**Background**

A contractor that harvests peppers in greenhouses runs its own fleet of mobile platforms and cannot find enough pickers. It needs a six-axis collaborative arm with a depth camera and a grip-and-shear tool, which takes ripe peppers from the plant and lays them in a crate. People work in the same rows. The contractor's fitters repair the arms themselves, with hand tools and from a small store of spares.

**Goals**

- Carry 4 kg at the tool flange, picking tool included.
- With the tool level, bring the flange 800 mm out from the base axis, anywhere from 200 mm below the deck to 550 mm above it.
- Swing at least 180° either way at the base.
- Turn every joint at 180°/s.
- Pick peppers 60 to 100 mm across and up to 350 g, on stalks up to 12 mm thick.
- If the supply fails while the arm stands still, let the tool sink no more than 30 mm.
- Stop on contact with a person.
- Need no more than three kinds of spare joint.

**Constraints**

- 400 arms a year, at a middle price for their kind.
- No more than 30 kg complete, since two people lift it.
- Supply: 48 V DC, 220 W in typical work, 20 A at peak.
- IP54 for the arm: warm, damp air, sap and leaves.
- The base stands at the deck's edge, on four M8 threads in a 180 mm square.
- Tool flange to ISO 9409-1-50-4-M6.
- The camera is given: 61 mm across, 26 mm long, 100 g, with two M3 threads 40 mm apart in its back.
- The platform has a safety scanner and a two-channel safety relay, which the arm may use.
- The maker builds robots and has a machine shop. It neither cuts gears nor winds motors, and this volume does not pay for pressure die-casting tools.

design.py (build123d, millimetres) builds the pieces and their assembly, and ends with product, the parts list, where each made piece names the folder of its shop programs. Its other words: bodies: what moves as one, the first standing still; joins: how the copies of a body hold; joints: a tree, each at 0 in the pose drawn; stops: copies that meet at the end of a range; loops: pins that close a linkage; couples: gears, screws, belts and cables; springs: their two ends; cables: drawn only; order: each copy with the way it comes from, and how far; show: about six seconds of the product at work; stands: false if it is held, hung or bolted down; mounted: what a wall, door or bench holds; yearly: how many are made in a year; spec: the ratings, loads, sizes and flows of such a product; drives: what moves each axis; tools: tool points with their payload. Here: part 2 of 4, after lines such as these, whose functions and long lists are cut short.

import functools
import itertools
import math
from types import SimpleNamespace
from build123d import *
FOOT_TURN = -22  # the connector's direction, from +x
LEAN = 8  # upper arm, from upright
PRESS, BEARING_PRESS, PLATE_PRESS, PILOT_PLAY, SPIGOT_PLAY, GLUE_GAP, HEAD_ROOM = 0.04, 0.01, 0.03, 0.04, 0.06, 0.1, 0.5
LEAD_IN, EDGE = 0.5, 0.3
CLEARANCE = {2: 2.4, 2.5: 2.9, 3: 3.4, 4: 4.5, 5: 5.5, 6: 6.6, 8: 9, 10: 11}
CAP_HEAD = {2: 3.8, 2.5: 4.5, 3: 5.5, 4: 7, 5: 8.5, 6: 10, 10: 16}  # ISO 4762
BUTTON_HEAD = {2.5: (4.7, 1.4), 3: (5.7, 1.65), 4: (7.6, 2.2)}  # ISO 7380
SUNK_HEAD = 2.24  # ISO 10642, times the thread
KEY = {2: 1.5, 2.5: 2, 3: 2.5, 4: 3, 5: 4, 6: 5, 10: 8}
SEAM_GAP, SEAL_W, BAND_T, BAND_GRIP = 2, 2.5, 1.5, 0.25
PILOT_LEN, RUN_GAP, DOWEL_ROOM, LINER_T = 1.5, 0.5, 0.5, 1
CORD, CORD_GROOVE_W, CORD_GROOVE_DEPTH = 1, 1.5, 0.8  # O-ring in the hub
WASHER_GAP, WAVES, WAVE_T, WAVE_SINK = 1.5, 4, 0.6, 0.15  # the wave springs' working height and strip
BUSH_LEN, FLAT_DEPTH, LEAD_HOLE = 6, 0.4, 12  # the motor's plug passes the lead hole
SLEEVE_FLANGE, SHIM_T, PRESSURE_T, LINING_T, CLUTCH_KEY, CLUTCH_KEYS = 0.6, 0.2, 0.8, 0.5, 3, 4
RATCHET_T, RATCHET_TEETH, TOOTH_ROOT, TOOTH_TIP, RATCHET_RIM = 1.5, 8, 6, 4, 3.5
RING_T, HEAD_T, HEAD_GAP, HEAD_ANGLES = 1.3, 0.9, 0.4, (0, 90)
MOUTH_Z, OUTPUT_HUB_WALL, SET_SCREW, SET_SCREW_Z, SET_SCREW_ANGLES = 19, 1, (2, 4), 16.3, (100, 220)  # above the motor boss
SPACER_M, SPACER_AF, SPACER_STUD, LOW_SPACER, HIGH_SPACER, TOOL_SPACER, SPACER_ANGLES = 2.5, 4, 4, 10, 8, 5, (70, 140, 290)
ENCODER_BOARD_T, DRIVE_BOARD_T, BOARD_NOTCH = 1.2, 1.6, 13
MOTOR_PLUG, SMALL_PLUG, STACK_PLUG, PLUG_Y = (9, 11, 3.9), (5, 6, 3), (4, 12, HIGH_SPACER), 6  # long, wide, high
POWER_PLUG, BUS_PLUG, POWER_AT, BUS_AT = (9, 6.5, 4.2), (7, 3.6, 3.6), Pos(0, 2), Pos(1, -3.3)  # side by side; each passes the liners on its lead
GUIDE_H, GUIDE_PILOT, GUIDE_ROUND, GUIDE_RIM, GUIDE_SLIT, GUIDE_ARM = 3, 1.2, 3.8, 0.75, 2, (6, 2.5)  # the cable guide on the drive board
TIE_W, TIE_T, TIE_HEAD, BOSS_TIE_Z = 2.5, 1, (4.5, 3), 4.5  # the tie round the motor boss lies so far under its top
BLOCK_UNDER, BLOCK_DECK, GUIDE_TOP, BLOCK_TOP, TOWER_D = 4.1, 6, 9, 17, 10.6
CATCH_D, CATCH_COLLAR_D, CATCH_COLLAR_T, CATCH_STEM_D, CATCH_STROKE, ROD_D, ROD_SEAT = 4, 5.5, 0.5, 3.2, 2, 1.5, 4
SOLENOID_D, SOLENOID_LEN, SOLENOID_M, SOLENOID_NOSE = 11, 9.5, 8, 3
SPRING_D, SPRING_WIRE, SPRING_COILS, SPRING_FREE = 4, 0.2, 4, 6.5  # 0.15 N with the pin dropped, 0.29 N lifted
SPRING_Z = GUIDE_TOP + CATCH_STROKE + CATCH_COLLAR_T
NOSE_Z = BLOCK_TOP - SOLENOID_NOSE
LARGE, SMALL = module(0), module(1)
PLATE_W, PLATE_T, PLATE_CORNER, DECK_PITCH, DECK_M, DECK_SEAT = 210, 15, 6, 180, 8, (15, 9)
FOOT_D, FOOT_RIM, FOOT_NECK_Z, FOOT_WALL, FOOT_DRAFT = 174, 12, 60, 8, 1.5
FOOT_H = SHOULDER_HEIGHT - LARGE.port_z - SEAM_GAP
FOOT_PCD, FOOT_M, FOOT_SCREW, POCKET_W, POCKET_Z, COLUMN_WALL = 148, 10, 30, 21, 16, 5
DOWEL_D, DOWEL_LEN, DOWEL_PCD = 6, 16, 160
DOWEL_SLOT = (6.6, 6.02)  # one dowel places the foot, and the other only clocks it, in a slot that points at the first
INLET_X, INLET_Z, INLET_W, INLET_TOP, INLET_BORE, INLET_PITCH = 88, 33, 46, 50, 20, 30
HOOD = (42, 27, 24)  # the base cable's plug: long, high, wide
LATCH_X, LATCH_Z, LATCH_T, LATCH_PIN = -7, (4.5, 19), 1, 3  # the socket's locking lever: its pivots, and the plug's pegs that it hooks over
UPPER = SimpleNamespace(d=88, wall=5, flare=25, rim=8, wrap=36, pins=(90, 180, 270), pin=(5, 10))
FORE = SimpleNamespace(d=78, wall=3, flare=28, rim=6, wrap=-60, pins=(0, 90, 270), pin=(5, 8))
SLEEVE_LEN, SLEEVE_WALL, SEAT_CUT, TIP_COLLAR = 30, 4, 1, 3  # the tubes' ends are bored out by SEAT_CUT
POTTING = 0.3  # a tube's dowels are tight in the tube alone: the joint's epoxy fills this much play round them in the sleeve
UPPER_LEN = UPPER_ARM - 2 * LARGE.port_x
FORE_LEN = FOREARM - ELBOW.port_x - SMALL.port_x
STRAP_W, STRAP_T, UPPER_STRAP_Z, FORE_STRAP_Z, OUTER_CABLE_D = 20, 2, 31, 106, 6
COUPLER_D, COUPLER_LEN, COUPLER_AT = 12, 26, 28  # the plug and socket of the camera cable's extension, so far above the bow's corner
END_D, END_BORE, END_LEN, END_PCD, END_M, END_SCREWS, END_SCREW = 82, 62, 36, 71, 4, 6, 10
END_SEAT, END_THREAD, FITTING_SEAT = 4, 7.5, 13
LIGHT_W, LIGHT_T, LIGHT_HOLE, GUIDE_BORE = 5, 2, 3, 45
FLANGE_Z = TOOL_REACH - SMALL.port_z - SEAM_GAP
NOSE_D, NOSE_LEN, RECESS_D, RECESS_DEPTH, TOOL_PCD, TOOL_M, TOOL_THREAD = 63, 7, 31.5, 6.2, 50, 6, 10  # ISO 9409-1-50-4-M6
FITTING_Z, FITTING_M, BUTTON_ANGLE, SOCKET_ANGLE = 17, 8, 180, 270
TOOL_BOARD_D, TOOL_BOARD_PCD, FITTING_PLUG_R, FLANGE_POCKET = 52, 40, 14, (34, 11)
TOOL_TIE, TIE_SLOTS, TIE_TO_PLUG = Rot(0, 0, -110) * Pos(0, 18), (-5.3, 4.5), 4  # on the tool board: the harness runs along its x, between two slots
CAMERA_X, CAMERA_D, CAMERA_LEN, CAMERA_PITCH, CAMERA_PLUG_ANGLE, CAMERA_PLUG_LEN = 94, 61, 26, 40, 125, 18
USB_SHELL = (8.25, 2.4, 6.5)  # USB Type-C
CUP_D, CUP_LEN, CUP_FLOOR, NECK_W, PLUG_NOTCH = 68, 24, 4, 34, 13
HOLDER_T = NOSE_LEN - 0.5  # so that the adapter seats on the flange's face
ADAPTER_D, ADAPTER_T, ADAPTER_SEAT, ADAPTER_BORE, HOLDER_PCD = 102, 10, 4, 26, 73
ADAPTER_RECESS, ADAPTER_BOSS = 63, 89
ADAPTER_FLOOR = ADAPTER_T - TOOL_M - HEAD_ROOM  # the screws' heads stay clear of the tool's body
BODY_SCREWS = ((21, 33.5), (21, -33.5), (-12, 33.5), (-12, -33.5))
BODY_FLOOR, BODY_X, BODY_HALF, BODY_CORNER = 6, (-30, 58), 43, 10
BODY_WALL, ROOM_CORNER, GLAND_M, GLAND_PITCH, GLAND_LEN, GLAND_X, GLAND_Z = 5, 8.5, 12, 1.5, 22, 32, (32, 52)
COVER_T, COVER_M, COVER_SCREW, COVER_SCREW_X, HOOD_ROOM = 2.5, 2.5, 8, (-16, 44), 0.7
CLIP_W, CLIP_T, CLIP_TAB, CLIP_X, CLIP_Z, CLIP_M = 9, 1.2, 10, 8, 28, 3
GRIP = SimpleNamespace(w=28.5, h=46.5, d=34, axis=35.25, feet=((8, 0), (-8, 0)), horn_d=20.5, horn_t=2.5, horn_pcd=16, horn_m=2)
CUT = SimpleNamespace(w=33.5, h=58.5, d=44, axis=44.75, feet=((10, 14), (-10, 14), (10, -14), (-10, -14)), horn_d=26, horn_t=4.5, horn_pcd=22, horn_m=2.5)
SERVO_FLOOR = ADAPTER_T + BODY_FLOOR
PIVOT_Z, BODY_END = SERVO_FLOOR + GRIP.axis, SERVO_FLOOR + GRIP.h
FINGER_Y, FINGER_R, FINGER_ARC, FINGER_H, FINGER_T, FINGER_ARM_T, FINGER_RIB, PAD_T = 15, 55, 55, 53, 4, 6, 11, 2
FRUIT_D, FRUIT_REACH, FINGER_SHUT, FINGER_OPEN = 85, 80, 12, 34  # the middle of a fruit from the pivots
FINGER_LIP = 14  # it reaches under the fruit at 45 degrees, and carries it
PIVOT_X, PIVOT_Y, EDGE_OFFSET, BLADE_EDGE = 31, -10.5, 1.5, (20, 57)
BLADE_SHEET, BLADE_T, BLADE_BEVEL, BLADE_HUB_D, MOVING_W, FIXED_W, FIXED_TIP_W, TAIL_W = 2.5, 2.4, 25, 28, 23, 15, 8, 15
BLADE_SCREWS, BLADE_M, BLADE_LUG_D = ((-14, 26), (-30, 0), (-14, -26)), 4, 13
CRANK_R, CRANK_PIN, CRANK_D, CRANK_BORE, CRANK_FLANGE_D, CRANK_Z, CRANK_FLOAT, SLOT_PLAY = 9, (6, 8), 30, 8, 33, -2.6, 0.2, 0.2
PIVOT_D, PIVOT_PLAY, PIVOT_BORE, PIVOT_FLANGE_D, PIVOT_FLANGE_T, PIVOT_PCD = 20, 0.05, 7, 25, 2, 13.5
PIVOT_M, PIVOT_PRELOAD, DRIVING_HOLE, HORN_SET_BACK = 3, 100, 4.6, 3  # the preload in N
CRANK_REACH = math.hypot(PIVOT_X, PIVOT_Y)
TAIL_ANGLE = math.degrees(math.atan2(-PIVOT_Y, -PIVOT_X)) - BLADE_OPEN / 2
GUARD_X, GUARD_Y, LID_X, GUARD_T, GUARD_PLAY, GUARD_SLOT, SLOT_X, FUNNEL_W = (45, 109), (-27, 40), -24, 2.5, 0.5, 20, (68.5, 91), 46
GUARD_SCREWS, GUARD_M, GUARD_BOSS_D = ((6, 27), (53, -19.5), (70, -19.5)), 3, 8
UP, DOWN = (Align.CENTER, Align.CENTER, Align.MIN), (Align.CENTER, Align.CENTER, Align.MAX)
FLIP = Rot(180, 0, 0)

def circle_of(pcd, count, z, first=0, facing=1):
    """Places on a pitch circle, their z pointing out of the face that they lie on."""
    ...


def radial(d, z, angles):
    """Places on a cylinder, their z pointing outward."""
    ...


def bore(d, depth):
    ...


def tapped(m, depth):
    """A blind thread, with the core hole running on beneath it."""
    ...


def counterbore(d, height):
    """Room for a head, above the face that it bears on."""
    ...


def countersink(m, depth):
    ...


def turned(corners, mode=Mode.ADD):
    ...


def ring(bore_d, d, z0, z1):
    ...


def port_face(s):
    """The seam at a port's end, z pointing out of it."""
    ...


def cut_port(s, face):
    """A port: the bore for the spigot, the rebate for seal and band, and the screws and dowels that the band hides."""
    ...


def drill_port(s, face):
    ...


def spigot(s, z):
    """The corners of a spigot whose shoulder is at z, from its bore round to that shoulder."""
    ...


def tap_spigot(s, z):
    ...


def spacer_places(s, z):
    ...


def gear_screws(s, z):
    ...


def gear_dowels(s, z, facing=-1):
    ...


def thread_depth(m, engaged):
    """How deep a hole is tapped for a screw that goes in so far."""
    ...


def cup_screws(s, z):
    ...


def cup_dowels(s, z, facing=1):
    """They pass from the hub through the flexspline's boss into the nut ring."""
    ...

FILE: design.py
def catch_pin_section():
    d, collar_z = CATCH_D - 0.06, SPRING_Z - CATCH_COLLAR_T
    return [(0, BLOCK_UNDER), (d, BLOCK_UNDER, EDGE), (d, collar_z), (CATCH_COLLAR_D, collar_z), (CATCH_COLLAR_D, SPRING_Z), (CATCH_STEM_D, SPRING_Z), (CATCH_STEM_D, NOSE_Z),
            (ROD_D + GLUE_GAP, NOSE_Z), (ROD_D + GLUE_GAP, NOSE_Z - ROD_SEAT), (0, NOSE_Z - ROD_SEAT)]


def make_catch_pin():
    with BuildPart() as piece:
        turned(catch_pin_section())
    return piece.part


def make_catch_spring():
    return ring(SPRING_D - 2 * SPRING_WIRE, SPRING_D, 0, NOSE_Z - SPRING_Z)


def joint_board(s, thickness, hole):
    with BuildPart() as piece:
        with BuildSketch() as outline:
            Circle(s.board_d / 2)
            with Locations((s.board_flat, 0)):
                Rectangle(s.board_d, s.board_d, align=(Align.MIN, Align.CENTER), mode=Mode.SUBTRACT)
            with Locations((-s.catch_r - BOARD_NOTCH, 0)):  # the solenoid stands in this notch
                SlotCenterToCenter(2 * BOARD_NOTCH, BOARD_NOTCH, mode=Mode.SUBTRACT)
            Circle(hole / 2, mode=Mode.SUBTRACT)
            with Locations(*spacer_places(s, 0)):
                Circle(SPACER_M / 2 + 0.1, mode=Mode.SUBTRACT)
        extrude(amount=thickness)
    return piece.part


def make_large_encoder_board():
    return joint_board(LARGE, ENCODER_BOARD_T, LARGE.tube_d + 1)


def make_small_encoder_board():
    return joint_board(SMALL, ENCODER_BOARD_T, SMALL.tube_d + 1)


def make_large_drive_board():
    return joint_board(LARGE, DRIVE_BOARD_T, LARGE.board_hole)


def make_small_drive_board():
    return joint_board(SMALL, DRIVE_BOARD_T, SMALL.board_hole)


def plug_places(s):
    """The middle of each plug's underside on the drive board, or of the pair for power and bus; the leads leave along its x."""
    edge = s.board_flat - MOTOR_PLUG[0] / 2
    return {"port": Pos(edge, PLUG_Y, s.plug_z), "motor": Pos(edge, s.lead_y, s.plug_z),
            "tube": Pos(0, s.tube_plug_y + POWER_PLUG[0] / 2, s.plug_z) * Rot(0, 0, -90),
            "brake": Pos(-s.catch_r, -BOARD_NOTCH / 2 - RUN_GAP - SMALL_PLUG[1] / 2, s.plug_z),
            "stack": Pos(-8, -s.spacer_pcd / 2 + 5, s.drive_z - HIGH_SPACER) * Rot(0, 0, 90)}


def cable_guide(s):
    """It stands still in the drive board's hole. Its trumpet is narrower than the turning liner and carries the harness's bend; the tie on its bridge ends the twist.
    The cores go in through its slit, and its arm lies under a board screw."""
    throat, pilot, rim, bridge = s.tube_bore - 2 * LINER_T - 0.4, s.board_hole - 0.4, s.board_hole + 2 * GUIDE_RIM, s.tie_y + TIE_W / 2 + 1.5
    with BuildPart() as piece:
        turned([(throat, -GUIDE_PILOT), (pilot, -GUIDE_PILOT, EDGE), (pilot, 0), (rim, 0), (rim, GUIDE_H), (throat, GUIDE_H, -GUIDE_ROUND)])
        with Locations((0, bridge, 0)):
            Box(4 * s.lane, bridge - rim / 2 + 0.6, GUIDE_H, align=(Align.CENTER, Align.MAX, Align.MIN))
        chamfer(piece.edges().group_by(Axis.Y)[-1].sort_by(Axis.Z)[-1], 1.2)
        with Locations((0, s.tie_y, 0)):
            Box(4 * s.lane, TIE_W + 0.5, GUIDE_H / 2, align=UP, mode=Mode.SUBTRACT)
        with BuildSketch(Plane.XY.rotated((0, 0, SPACER_ANGLES[1]))):
            with Locations((s.spacer_pcd / 4, 0)):
                SlotCenterToCenter(s.spacer_pcd / 2, GUIDE_ARM[0])
            Circle(s.board_hole / 2, mode=Mode.SUBTRACT)
            with Locations((s.spacer_pcd / 2, 0)):
                Circle(CLEARANCE[SPACER_M] / 2, mode=Mode.SUBTRACT)
        extrude(amount=GUIDE_ARM[1])
        Box(GUIDE_SLIT, rim, 4 * GUIDE_H, align=(Align.CENTER, Align.MAX, Align.CENTER), mode=Mode.SUBTRACT)
    return piece.part


def make_large_cable_guide():
    return cable_guide(LARGE)


def make_small_cable_guide():
    return cable_guide(SMALL)


def board_screws(s):
    """The two that bear on the drive board, and the one on the cable guide's arm."""
    return spacer_places(s, s.plug_z)[::2], spacer_places(s, s.plug_z + GUIDE_ARM[1])[1:2]


# ================================================================ foot and plate
def foot_screws(z):
    return circle_of(FOOT_PCD, 4, z, 45)


def foot_dowels(z, facing=1):
    return circle_of(DOWEL_PCD, 2, z, 90, facing)


def dowel_slot():
    with BuildSketch() as slot:
        with Locations(foot_dowels(0)[1]):
            SlotOverall(*DOWEL_SLOT)
    return slot.sketch


def deck_screws(z):
    return circle_of(DECK_PITCH * math.sqrt(2), 4, z, 45)


def make_mounting_plate():
    with BuildPart() as piece:
        with BuildSketch():
            RectangleRounded(PLATE_W, PLATE_W, PLATE_CORNER)
        extrude(amount=PLATE_T)
        chamfer(piece.edges().group_by(Axis.Z)[-1], LEAD_IN)
        with Locations(*foot_screws(PLATE_T)):
            bore(FOOT_M, PLATE_T)
        with Locations(*foot_dowels(PLATE_T)):
            bore(DOWEL_D, DOWEL_LEN / 2 + 1)
        with Locations(*deck_screws(PLATE_T)):
            bore(CLEARANCE[DECK_M], PLATE_T)
            bore(*DECK_SEAT)
    return piece.part


def foot_body(below=0, above=0):
    """The foot's outside as cast; the arguments add stock to its machined ends."""
    draft = 2 * math.tan(math.radians(FOOT_DRAFT))
    top = LARGE.barrel_d - draft * (LARGE.band_w + above)
    with BuildPart() as outside:
        turned([(0, -below), (FOOT_D + draft * below, -below), (FOOT_D - draft * FOOT_RIM, FOOT_RIM, -6), (top + draft * (FOOT_H + above - FOOT_NECK_Z), FOOT_NECK_Z, -12),
                (top, FOOT_H + above), (0, FOOT_H + above)])
        with BuildSketch(Plane.XY.offset(-below)):  # the connector's boss
            with Locations((INLET_X, 0)):
                RectangleRounded(40, INLET_W + draft * below, 4, align=(Align.MAX, Align.CENTER))
        with BuildSketch(Plane((INLET_X, 0, INLET_TOP)).rotated((0, 22, 0))):
            RectangleRounded(40, INLET_W - 5, 4, align=(Align.MAX, Align.CENTER))
        loft()
    return outside.part


def foot_room(below=0):
    """The cored room in the foot, less the columns round the screws."""
    neck, inner = LARGE.barrel_d - 2 * FOOT_WALL, FOOT_D - 24
    with BuildPart() as inside:
        turned([(0, -below), (inner, -below), (inner, FOOT_RIM + 8, -6), (neck, FOOT_NECK_Z - 1, -12), (neck, FOOT_H - LARGE.spigot_len - 7),
                (LARGE.spigot_d - 4, FOOT_H - LARGE.spigot_len - 1), (0, FOOT_H - LARGE.spigot_len - 1)])
        with BuildSketch(Plane.XY.offset(-below)):  # the bay behind the connector
            RectangleRounded(INLET_X - 8.5, INLET_W - 16, 5, align=(Align.MIN, Align.CENTER))
        extrude(amount=INLET_TOP - 4 + below)
        with Locations(*foot_screws(-below)):
            Cylinder(POCKET_W / 2 + COLUMN_WALL, FOOT_H, align=UP, mode=Mode.SUBTRACT)
    return inside.part


INLET = Pos(INLET_X, 0, INLET_Z) * Rot(0, 90, 0)


def inlet_screws(z):
    return [INLET * Pos(0, side * INLET_PITCH / 2, z) for side in (1, -1)]


def make_foot():
    with BuildPart() as piece:
        add(foot_body())
        add(foot_room(), mode=Mode.SUBTRACT)
        cut_port(LARGE, Pos(0, 0, FOOT_H))
        with BuildSketch(Plane.XY.offset(POCKET_Z)):
            with PolarLocations(FOOT_PCD / 2 + POCKET_W / 2, 4, 45):
                SlotCenterToCenter(POCKET_W, POCKET_W)
        extrude(amount=FOOT_H, mode=Mode.SUBTRACT)
        with Locations(*foot_screws(POCKET_Z)):
            bore(CLEARANCE[FOOT_M], POCKET_Z)
        with Locations(foot_dowels(0, -1)[0]):
            bore(DOWEL_D, DOWEL_LEN / 2)
        extrude(dowel_slot(), DOWEL_LEN / 2, mode=Mode.SUBTRACT)
        with Locations(INLET):
            bore(INLET_BORE, 30)
        with Locations(*inlet_screws(0)):
            tapped(3, 6)
    return piece.part


# ================================================================ tubes: z = 0 is the port's end
def seat_d(link):
    return link.d - 2 * link.wall + SEAT_CUT


def sleeve_bore(link):
    return link.d - 2 * link.wall - 2 * SLEEVE_WALL


def link_pins(link, z, d=None):
    """The radial dowels through a tube and the sleeve whose shoulder is at z, where they cross the diameter d."""
    return radial(d or link.d, z + SLEEVE_LEN / 2, link.pins)


def drill_sleeve(link, z):
    with Locations(*link_pins(link, z)):
        bore(link.pin[0] + POTTING, link.pin[1])


def flare_section(link):
    sleeve, end, inner = seat_d(link) - GLUE_GAP, link.flare + SLEEVE_LEN, sleeve_bore(link)
    return [*spigot(LARGE, 0), (LARGE.port_d, 0, EDGE), (LARGE.port_d, link.rim, -6), (link.d, link.flare - 4, -8), (link.d, link.flare), (sleeve, link.flare),
            (sleeve, end, 1), (inner, end, LEAD_IN), (inner, link.flare - 6), (LARGE.spigot_bore, link.rim)]


def flare(link):
    with BuildPart() as piece:
        turned(flare_section(link))
        tap_spigot(LARGE, 0)
        drill_sleeve(link, link.flare)
    return piece.part


def make_upper_arm_flare():
    return flare(UPPER)


def make_forearm_flare():
    return flare(FORE)


def forearm_tip_section():
    sleeve, end, inner = seat_d(FORE) - GLUE_GAP, TIP_COLLAR + SLEEVE_LEN, sleeve_bore(FORE)
    return [*spigot(SMALL, 0), (FORE.d, 0, EDGE), (FORE.d, TIP_COLLAR), (sleeve, TIP_COLLAR), (sleeve, end, 1), (inner, end, LEAD_IN), (inner, 8), (SMALL.spigot_bore, TIP_COLLAR)]


def make_forearm_tip():
    with BuildPart() as piece:
        turned(forearm_tip_section())
        tap_spigot(SMALL, 0)
        drill_sleeve(FORE, TIP_COLLAR)
    return piece.part


def tube_section(link, length):
    inner, seat, depth = link.d - 2 * link.wall, seat_d(link), SLEEVE_LEN + 1
    return [(seat, 0, LEAD_IN), (link.d, 0), (link.d, length), (seat, length, LEAD_IN), (seat, length - depth), (inner, length - depth - 1), (inner, depth + 1), (seat, depth)]


def tube_pins(link, length):
    return link_pins(link, 0) + link_pins(link, length - SLEEVE_LEN)


def tube(link, length):
    with BuildPart() as piece:
        turned(tube_section(link, length))
        with Locations(*tube_pins(link, length)):
            bore(link.pin[0], link.pin[1])
    return piece.part


UPPER_TUBE_LEN, FORE_TUBE_LEN = UPPER_LEN - 2 * UPPER.flare, FORE_LEN - FORE.flare - TIP_COLLAR


def make_upper_arm_tube():
    return tube(UPPER, UPPER_TUBE_LEN)


def make_forearm_tube():
    return tube(FORE, FORE_TUBE_LEN)


# ================================================================ end module
def end_screws(z):
    return circle_of(END_PCD, END_SCREWS, z)


def end_housing_section():
    s, seat = SMALL, END_D - 2 * LIGHT_T - GLUE_GAP
    return [(s.spigot_d, 0, LEAD_IN), (s.rebate_d, 0), (s.rebate_d, s.band_w), (END_D, s.band_w, LEAD_IN), (END_D, END_LEN - LIGHT_W), (seat, END_LEN - LIGHT_W),
            (seat, END_LEN, EDGE), (END_BORE, END_LEN, LEAD_IN), (END_BORE, s.spigot_len + 1), (s.spigot_d, s.spigot_len + 1)]


def fittings():
    """The seats of the hand-guiding button and the tool socket."""
    return radial(END_D - 2, FITTING_Z, (BUTTON_ANGLE, SOCKET_ANGLE))


def light_holes():
    return radial(END_D, END_LEN - LIGHT_W / 2 - 1, (90, 210, 330))


def make_end_housing():
    with BuildPart() as piece:
        turned(end_housing_section())
        drill_port(SMALL, FLIP)
        with Locations(*end_screws(END_LEN)):
            tapped(END_M, END_THREAD)
        with Locations(*fittings()):
            counterbore(FITTING_SEAT, 2)
            bore(FITTING_M, (END_D - END_BORE) / 2)
        with Locations(*light_holes()):
            bore(LIGHT_HOLE, (END_D - END_BORE) / 2 + 1)
    return piece.part


def light_ring_section():
    return [(END_D - 2 * LIGHT_T, END_LEN - LIGHT_W), (END_D, END_LEN - LIGHT_W), (END_D, END_LEN), (END_D - 2 * LIGHT_T, END_LEN)]


def make_light_ring():
    with BuildPart() as piece:
        turned(light_ring_section())
    return piece.part


TOOL_PILOT_Z = END_LEN - 2


def light_guide_section():
    """Its inner cone turns the light of the tool board's lamps outward, into the holes under the light ring."""
    z = TOOL_PILOT_Z - LIGHT_HOLE
    return [(GUIDE_BORE, z), (END_BORE - 1, z), (END_BORE - 1, TOOL_PILOT_Z), (GUIDE_BORE + 2 * (LIGHT_HOLE - EDGE), TOOL_PILOT_Z), (GUIDE_BORE, z + EDGE)]


def make_light_guide():
    with BuildPart() as piece:
        turned(light_guide_section())
    return piece.part


def tool_flange_section():
    pilot, shoulder, pocket, floor = END_BORE - PILOT_PLAY, FLANGE_Z - NOSE_LEN, FLANGE_POCKET[0], TOOL_PILOT_Z + FLANGE_POCKET[1]
    return [(0, floor), (pocket, floor), (pocket, TOOL_PILOT_Z, EDGE), (pilot, TOOL_PILOT_Z, LEAD_IN), (pilot, END_LEN), (END_D, END_LEN, EDGE), (END_D, shoulder, 1), (NOSE_D, shoulder), (NOSE_D, FLANGE_Z, LEAD_IN),
            (RECESS_D, FLANGE_Z, LEAD_IN), (RECESS_D, FLANGE_Z - RECESS_DEPTH), (0, FLANGE_Z - RECESS_DEPTH)]


def tool_screws(z):
    return circle_of(TOOL_PCD, 4, z, 45)


def tool_board_screws(z):
    return circle_of(TOOL_BOARD_PCD, 3, z, 60, facing=-1)


def make_tool_flange():
    with BuildPart() as piece:
        turned(tool_flange_section())
        with Locations(*end_screws(END_LEN + END_SEAT)):
            counterbore(CAP_HEAD[END_M] + HEAD_ROOM, FLANGE_Z - NOSE_LEN - END_LEN - END_SEAT)
            bore(CLEARANCE[END_M], END_SEAT)
        with Locations(*tool_screws(FLANGE_Z)):
            tapped(TOOL_M, TOOL_THREAD)
        with Locations((TOOL_PCD / 2, 0, FLANGE_Z)):
            bore(DOWEL_D, RECESS_DEPTH)
        with Locations(*tool_board_screws(TOOL_PILOT_Z)):
            tapped(SPACER_M, thread_depth(SPACER_M, SPACER_STUD))
    return piece.part


def make_tool_board():
    with BuildPart() as piece:
        with BuildSketch():
            Circle(TOOL_BOARD_D / 2)
            with PolarLocations(TOOL_BOARD_PCD / 2, 3, 60):
                Circle(SPACER_M / 2 + 0.1, mode=Mode.SUBTRACT)
            with Locations(*[TOOL_TIE * Pos(0, y) for y in TIE_SLOTS]):
                SlotCenterToCenter(TIE_W, TIE_T + 0.5, mode=Mode.SUBTRACT)
        extrude(amount=DRIVE_BOARD_T)
    return piece.part


def holder_screws(z):
    return [Rot(0, 0, angle) * Pos(HOLDER_PCD / 2, 0, z) * FLIP for angle in (20, 180, 340)]


def body_screws(z):
    return [Pos(x, y, z) for x, y in BODY_SCREWS]


def camera_screws(z):
    return [Pos(CAMERA_X + side * CAMERA_PITCH / 2, 0, z) * FLIP for side in (1, -1)]


CAMERA_Z = CUP_FLOOR - HOLDER_T
CAMERA_PLUG = Pos(CAMERA_X, 0, CAMERA_Z + 12) * Rot(0, 0, CAMERA_PLUG_ANGLE) * Pos(CAMERA_D / 2, 0, 0)


HOLDER_EYE, CUP_BORE, NOTCH_Z = NOSE_D + 0.6, CAMERA_D + 0.6, CAMERA_Z + 7


def holder_outline():
    with BuildSketch() as outline:
        Circle(END_D / 2)
        Rectangle(CAMERA_X, NECK_W, align=(Align.MIN, Align.CENTER))
        with Locations((CAMERA_X, 0)):
            Circle(CUP_D / 2)
        fillet([v for v in outline.vertices() if abs(abs(v.Y) - NECK_W / 2) < 0.01], 12)
        Circle(HOLDER_EYE / 2, mode=Mode.SUBTRACT)
    return outline.sketch


def make_camera_holder():
    with BuildPart() as piece:
        extrude(holder_outline(), -HOLDER_T)
        with Locations((CAMERA_X, 0, -HOLDER_T)):
            Cylinder(CUP_D / 2, CUP_LEN, align=UP)
        with Locations((CAMERA_X, 0, CAMERA_Z)):
            counterbore(CUP_BORE, CUP_LEN)
        with Locations(CAMERA_PLUG * Pos(0, 0, NOTCH_Z - CAMERA_PLUG.position.Z)):
            Box(10, PLUG_NOTCH, CUP_LEN, align=UP, mode=Mode.SUBTRACT)
        with Locations(*camera_screws(-HOLDER_T), *holder_screws(-HOLDER_T)):
            countersink(3, HOLDER_T)
    return piece.part


def adapter_section():
    pilot = RECESS_D - PILOT_PLAY
    return [(ADAPTER_BORE, -5, EDGE), (pilot, -5, LEAD_IN), (pilot, 0), (ADAPTER_D, 0, LEAD_IN), (ADAPTER_D, ADAPTER_SEAT, LEAD_IN), (ADAPTER_BOSS, ADAPTER_SEAT),
            (ADAPTER_BOSS, ADAPTER_T, LEAD_IN), (ADAPTER_RECESS, ADAPTER_T, LEAD_IN), (ADAPTER_RECESS, ADAPTER_FLOOR), (ADAPTER_BORE, ADAPTER_FLOOR, LEAD_IN)]


def adapter_slot():
    """The pilot places the adapter, and the dowel only clocks it, in a radial slot"""
    with BuildSketch() as slot:
        with Locations((TOOL_PCD / 2, 0)):
            SlotOverall(*DOWEL_SLOT)
    return slot.sketch


def make_tool_adapter():
    with BuildPart() as piece:
        turned(adapter_section())
        with Locations(*tool_screws(ADAPTER_FLOOR)):
            bore(CLEARANCE[TOOL_M], ADAPTER_FLOOR)
        extrude(adapter_slot(), ADAPTER_FLOOR, mode=Mode.SUBTRACT)
        with Locations(*holder_screws(0)):
            bore(3, ADAPTER_T)
        with Locations(*body_screws(ADAPTER_T)):
            bore(4, ADAPTER_T)
    return piece.part


# A servo's frame: the origin in its horn's face, z along its shaft, x the way that the tool points.
FINGER_SERVOS = [Location(Plane((BODY_X[0] - 0.5, side * FINGER_Y, PIVOT_Z), (0, 0, 1), (-1, 0, 0))) for side in (1, -1)]
CUTTER_SERVO = Location(Plane((BODY_X[1] - HORN_SET_BACK, 0, SERVO_FLOOR + CUT.axis), (0, 0, 1), (1, 0, 0)))
FIXED_BLADE = CUTTER_SERVO * Pos(0, 0, HORN_SET_BACK)


def servo_screws(servo, depth):
    """The threads in a servo's foot, so far behind it."""
    return [Pos(-servo.axis - depth, y, z - servo.horn_t - servo.d / 2) * Rot(0, -90, 0) for y, z in servo.feet]


def horn_screws(servo, z):
    return circle_of(servo.horn_pcd, 4, z, 45)


def blade_screws(z):
    return [Pos(x, y, z) for x, y in BLADE_SCREWS]

def pivot_screws(z):
    return circle_of(PIVOT_PCD, 4, z)


def guard_screws(z):
    return [Pos(x, y, z) for x, y in GUARD_SCREWS]


def cover_screws(z):
    return [Pos(x, side * (BODY_HALF - BODY_WALL / 2), z) for x in COVER_SCREW_X for side in (1, -1)]


TOOL_INLETS = [Pos(GLAND_X, -BODY_HALF, z) * Rot(90, 0, 0) for z in GLAND_Z]
CLIP = Pos(CLIP_X, BODY_HALF, CLIP_Z + CLIP_TAB) * Rot(-90, 0, 0)  # its screw; y points to the cable
HORN_NOTCH, CRANK_NOTCH = GRIP.horn_d + 1, CRANK_FLANGE_D + 2
ROOM_X = BODY_X[0] - 0.6 + GRIP.horn_t, BODY_X[1] - BODY_WALL
COVER_THREAD = thread_depth(COVER_M, COVER_SCREW - COVER_T)


def rounded_box(x, half, corner):
    with BuildSketch() as outline:
        with Locations((sum(x) / 2, 0)):
            RectangleRounded(x[1] - x[0], 2 * half, corner)
    return outline.sketch


def foot_threads():
    """The servos' screws, under their heads. The play in their holes lets the cutter's servo centre itself on the shear's crank."""
    return [frame * place for frame, servo in zip((*FINGER_SERVOS, CUTTER_SERVO), (GRIP, GRIP, CUT)) for place in servo_screws(servo, 3)]


def make_tool_body():
    with BuildPart() as piece:
        extrude(Plane.XY.offset(ADAPTER_T) * rounded_box(BODY_X, BODY_HALF, BODY_CORNER), BODY_FLOOR + GRIP.h)
        extrude(Plane.XY.offset(SERVO_FLOOR) * rounded_box(ROOM_X, BODY_HALF - BODY_WALL, ROOM_CORNER), GRIP.h, mode=Mode.SUBTRACT)
        with Locations((BODY_X[1], 0, SERVO_FLOOR + CUT.axis - CRANK_NOTCH / 2)):
            Box(4 * BODY_WALL, CRANK_NOTCH, GRIP.h, align=UP, mode=Mode.SUBTRACT)
        with Locations(*[(BODY_X[0], side * FINGER_Y, PIVOT_Z - HORN_NOTCH / 2) for side in (1, -1)]):
            Box(4 * BODY_WALL, HORN_NOTCH, GRIP.h, align=UP, mode=Mode.SUBTRACT)
        with Locations(*foot_threads()):
            counterbore(CAP_HEAD[2.5] + 1, BODY_FLOOR)
            bore(CLEARANCE[2.5], 3)
        with Locations(*TOOL_INLETS):
            bore(GLAND_M, BODY_WALL)
        with Locations(CLIP):
            bore(CLIP_M, BODY_WALL)
        with Locations(*cover_screws(BODY_END)):
            tapped(COVER_M, COVER_THREAD)
        with Locations(*body_screws(SERVO_FLOOR)):
            bore(CLEARANCE[4], BODY_FLOOR)
        with Locations(*[FIXED_BLADE * place for place in blade_screws(0)]):
            bore(BLADE_M, BODY_WALL)
    return piece.part


def cover_hood(grow):
    """The cutter's servo and the shear's crank where they stand above the body, with so much round them."""
    front = BODY_X[1] - HORN_SET_BACK - CUT.horn_t
    with BuildPart() as hood:
        with BuildSketch(Plane.XY.offset(BODY_END)):
            with Locations((front - CUT.d / 2, 0)):
                RectangleRounded(CUT.d + 2 * grow, CUT.w + 2 * grow, grow)
        extrude(amount=SERVO_FLOOR + CUT.h + grow - BODY_END)
        with BuildSketch(Plane.YZ.offset(front - grow)):
            with Locations((0, SERVO_FLOOR + CUT.axis)):
                Circle(CRANK_FLANGE_D / 2 + grow)
        extrude(amount=BODY_X[1] - EDGE - front + grow)
        split(bisect_by=Plane.XY.offset(BODY_END), keep=Keep.TOP)
    return hood.part


def make_tool_cover():
    with BuildPart() as piece:
        extrude(Plane.XY.offset(BODY_END) * rounded_box((BODY_X[0], BODY_X[1] - EDGE), BODY_HALF, BODY_CORNER), COVER_T)
        add(cover_hood(HOOD_ROOM + COVER_T))
        add(cover_hood(HOOD_ROOM), mode=Mode.SUBTRACT)
        with Locations(*cover_screws(BODY_END + COVER_T)):
            bore(CLEARANCE[COVER_M], COVER_T)
    return piece.part


FINGER_CENTRE, FINGER_HALF = (FRUIT_REACH, FRUIT_D / 2 - FINGER_Y - FINGER_R), math.degrees(FINGER_ARC / FINGER_R) / 2


def finger_arc(r0, r1):
    """A strip of the finger's curve, so far outside the face that meets the fruit; y = 0 is the finger's pivot."""
    with BuildSketch() as strip:
        with BuildLine():
            inner, outer = (CenterArc(FINGER_CENTRE, FINGER_R + r, 90 - FINGER_HALF, 2 * FINGER_HALF) for r in (r0, r1))
            Line(inner @ 0, outer @ 0)
            Line(inner @ 1, outer @ 1)
        make_face()
    return strip.sketch


def make_right_finger():
    """An arm from the horn that runs on as a rib behind the whole shell, and a lip below it."""
    with BuildPart() as piece:
        shell, rib = finger_arc(PAD_T, PAD_T + FINGER_T), finger_arc(PAD_T, PAD_T + FINGER_RIB)
        outer, inner = (Vector(v) for v in rib.vertices().sort_by(Axis.X)[:2])
        with BuildSketch():
            Circle(GRIP.horn_d / 2 + 1)
            Polygon((4, -GRIP.horn_d / 2), (inner.X, inner.Y), (outer.X, outer.Y), (-4, GRIP.horn_d / 2), align=None)
            add(rib)
        extrude(amount=FINGER_ARM_T, dir=(0, 0, 1))
        extrude(shell, FINGER_H - FINGER_ARM_T, dir=(0, 0, -1))
        with BuildSketch(Plane(Pos(*FINGER_CENTRE, FINGER_ARM_T) * Rot(0, 0, 90 - FINGER_HALF) * Plane.XZ.location)):
            r = FINGER_R + PAD_T
            Polygon((r, 0), (r + FINGER_RIB, 0), (r - FINGER_LIP + FINGER_T, FINGER_LIP), (r - FINGER_LIP, FINGER_LIP), align=None)
        revolve(axis=Axis((*FINGER_CENTRE, 0), (0, 0, 1)), revolution_arc=2 * FINGER_HALF)
        with Locations(*horn_screws(GRIP, FINGER_ARM_T)):
            bore(CLEARANCE[GRIP.horn_m], FINGER_ARM_T)
    return piece.part


def make_left_finger():
    with BuildPart() as piece:
        add(mirror(make_right_finger(), Plane.XZ, mode=Mode.PRIVATE))
    return piece.part


PAD_H = FINGER_H - FINGER_ARM_T - 1


def make_finger_pad():
    with BuildPart() as piece:
        extrude(finger_arc(0, PAD_T), PAD_H / 2, both=True)
    return piece.part


STALK_X = FRUIT_REACH + GRIP.axis - CUT.axis
PIVOT_PLACE = Pos(PIVOT_X, PIVOT_Y)
FIXED_EDGE, MOVING_EDGE = PIVOT_PLACE * Pos(0, EDGE_OFFSET), Pos(0, -EDGE_OFFSET)  # in each blade's own frame, their x along the edge


def on_edge(edge, x, y=0):
    return tuple((edge * Pos(x, y)).position)[:2]


def grind_edge(frame, side, z, up):
    """The bevel of a blade whose edge runs along the frame's x at z; the steel lies toward side, and up from z."""
    run = (BLADE_T + 1) / math.tan(math.radians(BLADE_BEVEL))
    with BuildSketch(Plane(frame * Plane.YZ.offset(BLADE_EDGE[0]).location)) as wedge:
        Polygon((0, z), (side * run, z + up * (BLADE_T + 1)), (0, z + up * (BLADE_T + 1)), align=None)
    extrude(wedge.sketch, BLADE_EDGE[1], mode=Mode.SUBTRACT)


def moving_blade_outline():
    """Its jaw is wide enough to close the guard's slot, and the slot in its tail lets the crank turn all round."""
    root, tip = BLADE_EDGE
    with BuildSketch() as outline:
        Polygon(*(on_edge(MOVING_EDGE, *corner) for corner in ((0, 0), (tip, 0), (tip, MOVING_W), (root + 6, MOVING_W), (0, BLADE_HUB_D / 2))), align=None)
        Circle(tip, mode=Mode.INTERSECT)
        Circle(BLADE_HUB_D / 2)
        with PolarLocations((CRANK_REACH + CRANK_R) / 2, 1, TAIL_ANGLE):
            SlotCenterToCenter(CRANK_REACH + CRANK_R, TAIL_W)
        fillet([v for v in outline.vertices() if abs(math.hypot(v.X, v.Y) - BLADE_HUB_D / 2) < 0.01], 2)
        with PolarLocations(CRANK_REACH, 1, TAIL_ANGLE):
            SlotCenterToCenter(2 * CRANK_R + 1, CRANK_PIN[0] + SLOT_PLAY, mode=Mode.SUBTRACT)
        with Locations(*pivot_screws(0)):
            Circle(CLEARANCE[PIVOT_M] / 2, mode=Mode.SUBTRACT)
    return outline.sketch


def make_moving_blade():
    with BuildPart() as piece:
        extrude(moving_blade_outline(), BLADE_T, dir=(0, 0, 1))
        grind_edge(MOVING_EDGE, 1, 0, 1)
    return piece.part


def fixed_blade_outline(stock=0):
    """Its plate closes the body's notch, and carries both crank and pivot; stock is left in their two bores."""
    tip = BLADE_EDGE[1]
    with BuildSketch() as outline:
        with Locations(*BLADE_SCREWS, GUARD_SCREWS[0]):
            Circle(BLADE_LUG_D / 2)
        with Locations(PIVOT_PLACE):
            Circle(BLADE_HUB_D / 2 + 1)
        make_hull()
        Polygon(*(on_edge(FIXED_EDGE, *corner) for corner in ((0, 0), (0, -FIXED_W), (tip - FIXED_W, -FIXED_W), (tip, -FIXED_TIP_W), (tip, 0))), align=None)
        Circle((CRANK_D - stock) / 2, mode=Mode.SUBTRACT)
        with Locations(PIVOT_PLACE):
            Circle((PIVOT_D - stock) / 2, mode=Mode.SUBTRACT)
        with Locations(*BLADE_SCREWS):
            Circle(CLEARANCE[BLADE_M] / 2, mode=Mode.SUBTRACT)
    return outline.sketch


def make_fixed_blade():
    with BuildPart() as piece:
        extrude(fixed_blade_outline(), BLADE_T, dir=(0, 0, 1))
        with Locations(*guard_screws(BLADE_T)):
            bore(GUARD_M, BLADE_T)
        grind_edge(FIXED_EDGE, -1, BLADE_T, -1)
    return piece.part


PIVOT_Z0 = -WASHER_GAP - PIVOT_FLANGE_T


def shear_pivot_section():
    journal = PIVOT_D - PIVOT_PLAY
    return [(PIVOT_BORE, PIVOT_Z0, EDGE), (PIVOT_FLANGE_D, PIVOT_Z0, EDGE), (PIVOT_FLANGE_D, -WASHER_GAP), (journal, -WASHER_GAP), (journal, BLADE_T, EDGE), (PIVOT_BORE, BLADE_T, EDGE)]


def make_shear_pivot():
    """It turns in the fixed blade and carries the moving one; a wave washer under its flange draws the two together."""
    with BuildPart() as piece:
        turned(shear_pivot_section())
        with Locations(*pivot_screws(BLADE_T)):
            bore(PIVOT_M, BLADE_T - PIVOT_Z0)
    return piece.part


CRANK_TOP = BLADE_T - CRANK_FLOAT


def shear_crank_section():
    journal = CRANK_D - PIVOT_PLAY
    return [(CRANK_BORE, CRANK_Z, EDGE), (CRANK_FLANGE_D, CRANK_Z, EDGE), (CRANK_FLANGE_D, -CRANK_FLOAT / 2), (journal, -CRANK_FLOAT / 2), (journal, CRANK_TOP, EDGE), (CRANK_BORE, CRANK_TOP, EDGE)]


def make_shear_crank():
    """It turns in the fixed blade, on food-grade grease. The heads of the horn's screws stand in its holes and drive it, so the servo bears torque alone."""
    with BuildPart() as piece:
        turned(shear_crank_section())
        with Locations((CRANK_R, 0, CRANK_TOP)):
            bore(CRANK_PIN[0], CRANK_TOP - CRANK_Z)
        with Locations(*horn_screws(CUT, CRANK_TOP)):
            bore(DRIVING_HOLE, CRANK_TOP - CRANK_Z)
    return piece.part


GUARD_TOP, LID_Z = 2 * BLADE_T + GUARD_PLAY + GUARD_T, 2 * BLADE_T + BUTTON_HEAD[PIVOT_M][1] + GUARD_PLAY


def make_blade_guard():
    """A sheath round both jaws, and a lid over pivot, tail and crank; it is screwed to the fixed blade."""
    (root, end), (slot, throat), wide, middle = GUARD_X, SLOT_X, GUARD_Y[1] - GUARD_Y[0], sum(GUARD_Y) / 2
    with BuildPart() as piece:
        with BuildSketch(Plane.XY.offset(-GUARD_PLAY - GUARD_T)) as outline:
            with Locations((root, middle)):
                Rectangle(end - root, wide, align=(Align.MIN, Align.CENTER))
            chamfer(outline.vertices().sort_by_distance((end, GUARD_Y[1], 0))[0], GUARD_Y[0] + GUARD_Y[1])
            Polygon((throat, -GUARD_SLOT / 2), (end, -FUNNEL_W / 2), (end, FUNNEL_W / 2), (throat, GUARD_SLOT / 2), align=None, mode=Mode.SUBTRACT)
            with Locations(((slot + end) / 2, 0)):
                SlotCenterToCenter(end - slot, GUARD_SLOT, mode=Mode.SUBTRACT)
            fillet(outline.vertices().group_by(Axis.X)[-1], 1.5)
        extrude(amount=GUARD_TOP + GUARD_PLAY + GUARD_T)
        with Locations((root, middle, -GUARD_PLAY)):
            Box(throat - GUARD_T - root, wide - 2 * GUARD_T, 2 * (BLADE_T + GUARD_PLAY), align=(Align.MIN, Align.CENTER, Align.MIN), mode=Mode.SUBTRACT)
        with BuildSketch(Plane.XY.offset(LID_Z)) as lid:
            with Locations((LID_X, middle)):
                Rectangle(root + 2 * GUARD_T - LID_X, wide, align=(Align.MIN, Align.CENTER))
            fillet(lid.vertices().group_by(Axis.X)[0], 12)
        extrude(amount=GUARD_T)
        with Locations(*guard_screws(GUARD_TOP)):
            Cylinder(GUARD_BOSS_D / 2, GUARD_TOP - BLADE_T, align=DOWN)
            counterbore(BUTTON_HEAD[GUARD_M][0] + HEAD_ROOM, GUARD_T)
            bore(CLEARANCE[GUARD_M], GUARD_TOP + GUARD_PLAY + GUARD_T)
    return piece.part


# ================================================================ bought parts
def hexagon(across, depth, mode=Mode.ADD, z=0):
    with BuildSketch(Plane.XY.offset(z)) as outline:
        RegularPolygon(across / 2, 6, major_radius=False)
    extrude(outline.sketch, depth, mode=mode)


def shank(m, length):
    return [(0, -length), (m, -length, 0.12 * m)]


@functools.cache
def socket_screw(m, length):
    with BuildPart() as screw:
        turned([*shank(m, length), (m, 0), (CAP_HEAD[m], 0), (CAP_HEAD[m], m, m / 10), (0, m)])
        hexagon(KEY[m], -0.55 * m, Mode.SUBTRACT, m)
    return screw.part


@functools.cache
def sunk_screw(m, length):
    with BuildPart() as screw:
        turned([*shank(m, length), (m, -(SUNK_HEAD - 1) * m / 2), (SUNK_HEAD * m, 0), (0, 0)])
        hexagon(0.65 * m, -0.45 * m, Mode.SUBTRACT)
    return screw.part


@functools.cache
def button_screw(m, length):
    d, h = BUTTON_HEAD[m]
    with BuildPart() as screw:
        turned([*shank(m, length), (m, 0), (d, 0), (d, 0.5 * h, -0.4 * h), (0.5 * d, h), (0, h)])
        hexagon(0.65 * m, -0.6 * h, Mode.SUBTRACT, h)
    return screw.part


def set_screw(m, length):
    with BuildPart() as screw:
        turned([*shank(m, length), (m, 0), (0, 0)])
        hexagon(0.45 * m, -0.75 * m, Mode.SUBTRACT)
    return screw.part


def dowel(d, length):
    with BuildPart() as pin:
        turned([(0, 0), (d, 0, d / 10), (d, length, d / 10), (0, length)])
    return pin.part


def spring_pin(d, length):
    with BuildPart() as pin:
        turned([(0.6 * d, 0), (d + PRESS, 0, d / 10), (d + PRESS, length, d / 10), (0.6 * d, length)])
    return pin.part


def spacer(length):
    with BuildPart() as post:
        hexagon(SPACER_AF, length)
        Cylinder(SPACER_M / 2, SPACER_STUD, align=DOWN)
        with Locations((0, 0, length)):
            bore(SPACER_M, 4.5)
    return post.part


def roller_rings(s):
    middle = (s.roller_bore + s.roller_d) / 2
    return ring(s.roller_bore, middle - 0.5, s.roller_z, s.roller_end), ring(middle + 0.5, s.roller_d, s.roller_z, s.roller_end)


def ball_rings(s):
    return ring(s.shaft_d, s.ball_race_d, 0, s.ball_w), ring(s.ball_race_d + 0.5, s.ball_d, 0, s.ball_w)


def ball_places(s):
    return Pos(0, 0, s.front_ball_z), Pos(0, 0, s.rear_ball_z)


def circular_spline(s):
    with BuildPart() as piece:
        add(ring(s.cup_d + 1.2, s.gear_d - 0.01, s.gear_z, s.gear_end))
        with Locations(*gear_screws(s, s.gear_z)):
            bore(CLEARANCE[s.gear_m], s.gear_w)
        with Locations(*gear_dowels(s, s.gear_end, 1)):
            bore(s.gear_dowel[0], s.gear_end - s.gear_dowel_z + DOWEL_ROOM)
    return piece.part


def flexspline(s):
    floor, boss_end, end, inner = s.cup_floor_z, s.cup_boss_end, s.gear_end - 0.4, s.tube_d + 1.4
    with BuildPart() as piece:
        turned([(inner, s.cup_boss_z), (s.cup_boss_d, s.cup_boss_z, EDGE), (s.cup_boss_d, floor), (s.cup_d, floor, -1.5), (s.cup_d, s.gear_z), (s.cup_d + 1, s.gear_z + 0.5),
                (s.cup_d + 1, end), (s.cup_d - 1, end), (s.cup_d - 1, floor + 0.5, -1), (s.cup_boss_d, floor + 0.5), (s.cup_boss_d, boss_end), (inner, boss_end)])
        with Locations(*cup_screws(s, s.cup_boss_z)):
            bore(CLEARANCE[s.cup_m], s.cup_boss_w)
        with Locations(*cup_dowels(s, s.cup_boss_z, -1)):
            bore(s.cup_dowel[0], s.cup_boss_w)
    return piece.part


def wave_generator(s):
    d, web, end = s.cup_d - 1.2, s.wave_z + s.wave_w, s.gear_end - 0.6
    with BuildPart() as piece:
        turned([(s.shaft_end_d, s.wave_z), (s.wave_dish_d + 4, s.wave_z), (s.wave_dish_d + 4, s.gear_z + 0.5), (d, s.gear_z + 0.5, EDGE), (d, end), (s.wave_dish_d, end),
                (s.wave_dish_d, web), (s.shaft_end_d, web)])
        with Locations((s.shaft_end_d / 2 - FLAT_DEPTH + 0.05, 0, s.wave_z)):
            Box(1, s.shaft_end_d / 2, s.wave_w, align=(Align.MIN, Align.CENTER, Align.MIN))
    return piece.part


def stator(s):
    d, coil, front, rear = s.stator_d - GLUE_GAP, s.stator_d - 4, s.stator_z - s.winding, s.stack_end + s.winding
    with BuildPart() as piece:
        turned([(s.stator_bore, s.stator_z), (s.stator_bore + 2, s.stator_z), (s.stator_bore + 2, front, -1), (coil, front, -1), (coil, s.stator_z), (d, s.stator_z),
                (d, s.stack_end), (coil, s.stack_end), (coil, rear, -1), (s.stator_bore + 2, rear, -1), (s.stator_bore + 2, s.stack_end), (s.stator_bore, s.stack_end)])
    return piece.part


def rotor(s):
    return ring(s.rotor_bore, s.stator_bore - 1, s.stator_z, s.stator_z + s.rotor_len)


def lip_seal(shaft, d, w):
    """A radial shaft seal, open toward the grease at z = 0."""
    with BuildPart() as piece:
        turned([(shaft, 0.8), (shaft + 2, 1.5), (shaft + 2, w - 1), (d - 2, w - 1), (d - 2, 0), (d, 0), (d, w), (shaft + 1, w), (shaft, 1.5)])
    return piece.part


def shaft_seal(s):
    return lip_seal(s.shaft_d, s.seal_d, s.seal_w)


def inner_seal(s):
    return lip_seal(s.nose_d, s.inner_seal_d, s.seal_w)


def hub_cord(s):
    with BuildPart() as piece:
        Torus(s.roller_bore / 2 - CORD_GROOVE_DEPTH + CORD / 2, CORD / 2)
    return piece.part


def sprung_washer(bore_d, d, z):
    """A wave spring between the face at z and the one above it, drawn a little into both."""
    rise, middle, steps = (WASHER_GAP - WAVE_T) / 2 + WAVE_SINK, z + (WASHER_GAP - WAVE_T) / 2, 8 * WAVES
    with BuildPart() as piece:
        edges = [Edge.make_spline([Vector(rim / 2, 0, middle + rise * math.cos(2 * math.pi * WAVES * n / steps)).rotate(Axis.Z, 360 * n / steps) for n in range(steps)], periodic=True)
                 for rim in (bore_d, d)]
        add(Solid.extrude(Face.make_surface_from_curves(*edges), (0, 0, WAVE_T)))
    return piece.part


def tube_bush(s):
    return ring(s.tube_d, s.bush_d + PRESS, s.shaft_end - BUSH_LEN, s.shaft_end)


def liner(s):
    """It keeps the twisting harness off the metal, from the output flange to the cable guide; both ends are rounded inside."""
    inner, outer, z0, z1 = s.tube_bore - 2 * LINER_T, s.tube_bore - GLUE_GAP, s.dish_z - 1, s.boss_z + MOUTH_Z
    with BuildPart() as piece:
        turned([(inner, z0, -0.8), (outer, z0), (outer, z1), (inner, z1, -0.8)])
    return piece.part


def cable_tie(corners, head):
    """A tie drawn tight round circles (x, y, diameter), with its head at a place on their hull."""
    with BuildPart() as piece:
        for grow, mode in ((TIE_T, Mode.ADD), (0, Mode.SUBTRACT)):
            with BuildSketch() as outline:
                circles = [(Vector(x, y), d / 2 + grow) for x, y, d in corners]
                normals = [(b - a).normalized().rotate(Axis.Z, -math.degrees(math.acos((ra - rb) / (b - a).length))) for (a, ra), (b, rb) in zip(circles, circles[1:] + circles[:1])]
                Polygon(*(centre + normal * r for k, (centre, r) in enumerate(circles) for normal in (normals[k - 1], normals[k])), align=None)
                for centre, r in circles:
                    with Locations(centre):
                        Circle(r)
            extrude(outline.sketch, TIE_W / 2, both=True, mode=mode)
        with Locations(head):
            Box(TIE_HEAD[1], TIE_HEAD[0], TIE_HEAD[0], align=(Align.MIN, Align.CENTER, Align.CENTER))
    return piece.part


def guide_tie(s):
    """Round the cable guide's bridge and the two leads on it; y is up from the drive board."""
    edge, low = 2 * s.lane, GUIDE_H / 2
    return cable_tie([(-edge, low, 0.1), (edge, low, 0.1), (s.lane, GUIDE_H + s.lane, 2 * s.lane + 0.2), (-s.lane - 0.5, GUIDE_H + s.bus_d / 2, s.bus_d + 0.4)],
                     Pos(s.lane, GUIDE_H + 2 * s.lane + 0.1) * Rot(0, 0, 90))


def beside(side):
    """Where the plug of the power pair (side 1) or of the bus cable (side -1) lies in its pair."""
    return (POWER_AT if side > 0 else BUS_AT).position.Y


def lead_d(s, side):
    return s.power_d if side > 0 else s.bus_d


def on_boss(s, side):
    """Where a lead lies against the motor boss, and the room that it takes."""
    d, y = lead_d(s, side) + 0.1, PLUG_Y + beside(side)
    return math.sqrt(((s.boss_d + d) / 2) ** 2 - y ** 2), y, d


def boss_tie(s):
    return cable_tie([(0, 0, s.boss_d), on_boss(s, -1), on_boss(s, 1)], Rot(0, 0, 135) * Pos(s.boss_d / 2, 0))


def make_tool_board_tie():
    """Through the tool board's two slots and over both leads; y is up from the board's underside."""
    (inner, outer), z = TIE_SLOTS, DRIVE_BOARD_T + POWER_PLUG[2] / 2
    return cable_tie([(inner + TIE_T - 0.2, 0.05, 0.5), (outer - TIE_T + 0.2, 0.05, 0.5), (POWER_AT.position.Y, z, SMALL.power_d + 0.3), (BUS_AT.position.Y, z, SMALL.power_d)],
                     Pos(0, z + SMALL.power_d / 2 + 0.1) * Rot(0, 0, 90))


def encoder_ring(s, z):
    return ring(*s.ring, z, z + RING_T)


def brake_shim(s):
    """It is chosen from 0.1 to 0.5 thick until the ratchet slips at its torque; a step of 0.1 is about 5%."""
    return ring(s.neck_d + 0.2, s.spring_d, s.shim_z, s.shim_z + SHIM_T)


def brake_washer(s):
    return sprung_washer(s.neck_d + 0.3, s.spring_d, s.shim_z + SHIM_T)


def brake_lining(s):
    return ring(s.neck_d + 0.2, s.lining_d, 0, LINING_T)


def lining_places(s):
    return Pos(0, 0, s.ratchet_z - LINING_T), Pos(0, 0, s.ratchet_z + RATCHET_T)


def make_solenoid():
    top = BLOCK_TOP + SOLENOID_LEN
    with BuildPart() as piece:
        turned([(ROD_D + 0.1, NOSE_Z), (SOLENOID_M, NOSE_Z, EDGE), (SOLENOID_M, BLOCK_TOP), (SOLENOID_D, BLOCK_TOP), (SOLENOID_D, top, 1), (0, top), (0, top - 2),
                (5.1, top - 2), (5.1, NOSE_Z + 1.5), (ROD_D + 0.1, NOSE_Z + 1.5)])
    return piece.part


def make_plunger():
    top, core = BLOCK_TOP + SOLENOID_LEN - 2.2, NOSE_Z + 1.7 + CATCH_STROKE
    with BuildPart() as piece:
        turned([(0, NOSE_Z - ROD_SEAT), (ROD_D, NOSE_Z - ROD_SEAT, 0.2), (ROD_D, core), (5, core), (5, top), (0, top)])
    return piece.part


def plug(size):
    """A board socket with its keyed plug in it."""
    long, wide, high = size
    with BuildPart() as piece:
        Box(long, wide, high, align=UP)
        with Locations(*[(long / 2, side * wide / 2, high) for side in (1, -1)]):
            Box(long / 2, 1.2, 1.2, mode=Mode.SUBTRACT)
    return piece.part


def make_inlet_socket():
    with BuildPart() as piece:
        with BuildSketch():
            RectangleRounded(HOOD[1], INLET_PITCH + 10, 3)
            with GridLocations(0, INLET_PITCH, 1, 2):
                Circle(CLEARANCE[3] / 2, mode=Mode.SUBTRACT)
        extrude(amount=3)
        Cylinder(INLET_BORE / 2 - 0.5, 12, align=DOWN)
        Box(21, 21, 12, align=UP)
        (pivot, peg), grip, inside = LATCH_Z, -HOOD[1] / 2 - 3, HOOD[2] / 2 + 0.1
        with BuildSketch(Plane.XZ) as cheek:
            Polygon((LATCH_X + 3, pivot - 1), (LATCH_X + 3, peg + 3), (grip, peg + 6), (grip, peg - 8), (LATCH_X - 3, pivot - 1), align=None)
            with Locations((LATCH_X, peg)):
                Circle(LATCH_PIN / 2 + 0.1, mode=Mode.SUBTRACT)
        for side in (1, -1):
            extrude(Pos(0, side * (inside + LATCH_T / 2)) * cheek.sketch, LATCH_T / 2, both=True)
        with Locations((grip, 0, peg - 1)):
            Box(2 * LATCH_T, 2 * inside, 14, align=(Align.MIN, Align.CENTER, Align.CENTER))
        with Locations(Pos(LATCH_X, 0, pivot + 0.8) * Rot(90, 0, 0)):
            Cylinder(LATCH_PIN / 2, 2 * (inside + 2 * LATCH_T))
    return piece.part


def make_inlet_plug():
    long, high, wide = HOOD
    with BuildPart() as piece:
        with BuildSketch(Plane.XY.offset(7)):
            RectangleRounded(high, wide, 4)
        extrude(amount=long - 14)
        with Locations((0, 0, 7)):
            Box(21, 21, 5, align=UP, mode=Mode.SUBTRACT)
        with Locations(Pos(LATCH_X, 0, LATCH_Z[1]) * Rot(90, 0, 0)):
            Cylinder(LATCH_PIN / 2, wide + 4 * LATCH_T)
        hexagon(17, 8, z=long - 7)
        with Locations((0, 0, long + 1)):
            Cone(7.5, 5.5, 8, align=UP)
    return piece.part


def fitting(outside):
    """A panel button or socket with an M8 x 0.75 thread; outside are the corners of what stands above its seat."""
    with BuildPart() as piece:
        turned([(0, -14), (6.5, -14), (6.5, -7), (FITTING_M, -7), (FITTING_M, 0), (11.5, 0), (11.5, 2), *outside])
    return piece.part


def make_tool_plug():
    with BuildPart() as piece:
        turned([(8, 3), (10, 3), (10, 20, 1), (0, 20), (0, 8), (8, 8)])
        with Locations(Pos(0, 0, 15) * Rot(0, -90, 0)):
            Cylinder(4, 16, align=UP)
    return piece.part


def usb_shell(grip=0):
    wide, thick, long = USB_SHELL
    with BuildPart() as shell:
        with BuildSketch(Plane.YZ):
            SlotOverall(wide + grip, thick + grip)
        extrude(amount=-long)
    return shell.part


def make_camera():
    with BuildPart() as piece:
        turned([(0, 0), (CAMERA_D, 0, 1), (CAMERA_D, CAMERA_LEN, -2), (CAMERA_D - 6, CAMERA_LEN), (CAMERA_D - 6, CAMERA_LEN - 0.5), (0, CAMERA_LEN - 0.5)])
        with Locations(*circle_of(CAMERA_PITCH, 2, 0, facing=-1)):
            bore(3, 5.5)
        add(Pos(-CAMERA_X, 0, -CAMERA_Z) * CAMERA_PLUG * usb_shell(), mode=Mode.SUBTRACT)
    return piece.part


def make_camera_plug():
    with BuildPart() as piece:
        with BuildSketch(Plane.YZ):
            SlotOverall(11, 6.5)
        extrude(amount=CAMERA_PLUG_LEN)
        add(usb_shell(PRESS))
    return piece.part


def servo_case(servo):
    with BuildPart() as piece:
        with BuildSketch(Plane.XY.offset(-servo.horn_t)):
            with Locations((servo.h / 2 - servo.axis, 0)):
                RectangleRounded(servo.h, servo.w, 2)
        extrude(amount=-servo.d)
        with Locations((0, 0, -servo.horn_t)):
            bore(8.1, 6)
        with Locations(*servo_screws(servo, 0)):
            bore(2.5, 4.5)
    return piece.part


def servo_horn(servo):
    d, t = servo.horn_d, servo.horn_t
    with BuildPart() as piece:
        turned([(0, -t - 5.9), (8, -t - 5.9), (8, 0.1 - t), (d, 0.1 - t), (d, 0), (0, 0)])
        with Locations(*horn_screws(servo, 0)):
            bore(servo.horn_m, t)
    return piece.part


def make_gland():
    with BuildPart() as piece:
        turned([(0, -8), (GLAND_M, -8), (GLAND_M, 5.5), (16.7, 5.5), (16.7, GLAND_LEN - 5), (GLAND_M, GLAND_LEN), (0, GLAND_LEN)])
        hexagon(15, 3.5)
        with Locations((0, 0, GLAND_LEN)):
            bore(OUTER_CABLE_D, GLAND_LEN + 8)
    return piece.part


def make_cable_clip():
    """A P-clip: z = 0 is the wall, and its screw stands at the origin."""
    with BuildPart() as piece:
        with BuildSketch(Plane.YZ):
            with Locations((-CLIP_W / 2, 0)):
                Rectangle(CLIP_TAB + CLIP_W / 2, 2 * CLIP_T, align=(Align.MIN, Align.MIN))
            with Locations((CLIP_TAB, OUTER_CABLE_D / 2 + CLIP_T)):
                Circle(OUTER_CABLE_D / 2 + CLIP_T)
                Circle(OUTER_CABLE_D / 2, mode=Mode.SUBTRACT)
        extrude(amount=CLIP_W / 2, both=True)
        with Locations((0, 0, 2 * CLIP_T)):
            bore(CLEARANCE[CLIP_M], 2 * CLIP_T)
    return piece.part


def make_cable_coupler():
    with BuildPart() as piece:
        turned([(OUTER_CABLE_D, 0), (COUPLER_D, 0, -2), (COUPLER_D, COUPLER_LEN, -2), (OUTER_CABLE_D, COUPLER_LEN)])
    return piece.part


def strap(link):
    """Hook-and-loop tape round a tube and the two cables, which cross under it on its +x side."""
    tight, raised, half = link.d / 2, link.d / 2 + OUTER_CABLE_D + 0.4, 0.85 * abs(link.wrap)
    slope = half + math.degrees(math.acos(tight / raised))
    with BuildPart() as piece:
        with BuildSketch():
            for grow, mode in ((STRAP_T, Mode.ADD), (0, Mode.SUBTRACT)):
                near, far = Vector(tight + grow, 0).rotate(Axis.Z, slope), Vector(raised + grow, 0).rotate(Axis.Z, half)
                with BuildLine():
                    ThreePointArc(near, (-tight - grow, 0), (near.X, -near.Y))
                    Line((near.X, -near.Y), (far.X, -far.Y))
                    ThreePointArc((far.X, -far.Y), (raised + grow, 0), far)
                    Line(far, near)
                make_face(mode=mode)
        extrude(amount=STRAP_W)
    return piece.part


# ================================================================ where everything stands
def turn(angle):
    return Rot(0, 0, angle)


GAP = Pos(0, 0, SEAM_GAP)
FOOT = Pos(0, 0, PLATE_T) * turn(FOOT_TURN)
FOOT_SEAM = FOOT * Pos(0, 0, FOOT_H)
JOINT_1 = FOOT_SEAM * GAP * turn(90 - FOOT_TURN)
SHOULDER_SEAM = JOINT_1 * port_face(LARGE)
JOINT_2 = SHOULDER_SEAM * GAP * turn(180 + LEAN)
UPPER_ROOT = JOINT_2 * port_face(LARGE)
UPPER_TIP = UPPER_ROOT * Pos(0, 0, UPPER_LEN) * FLIP
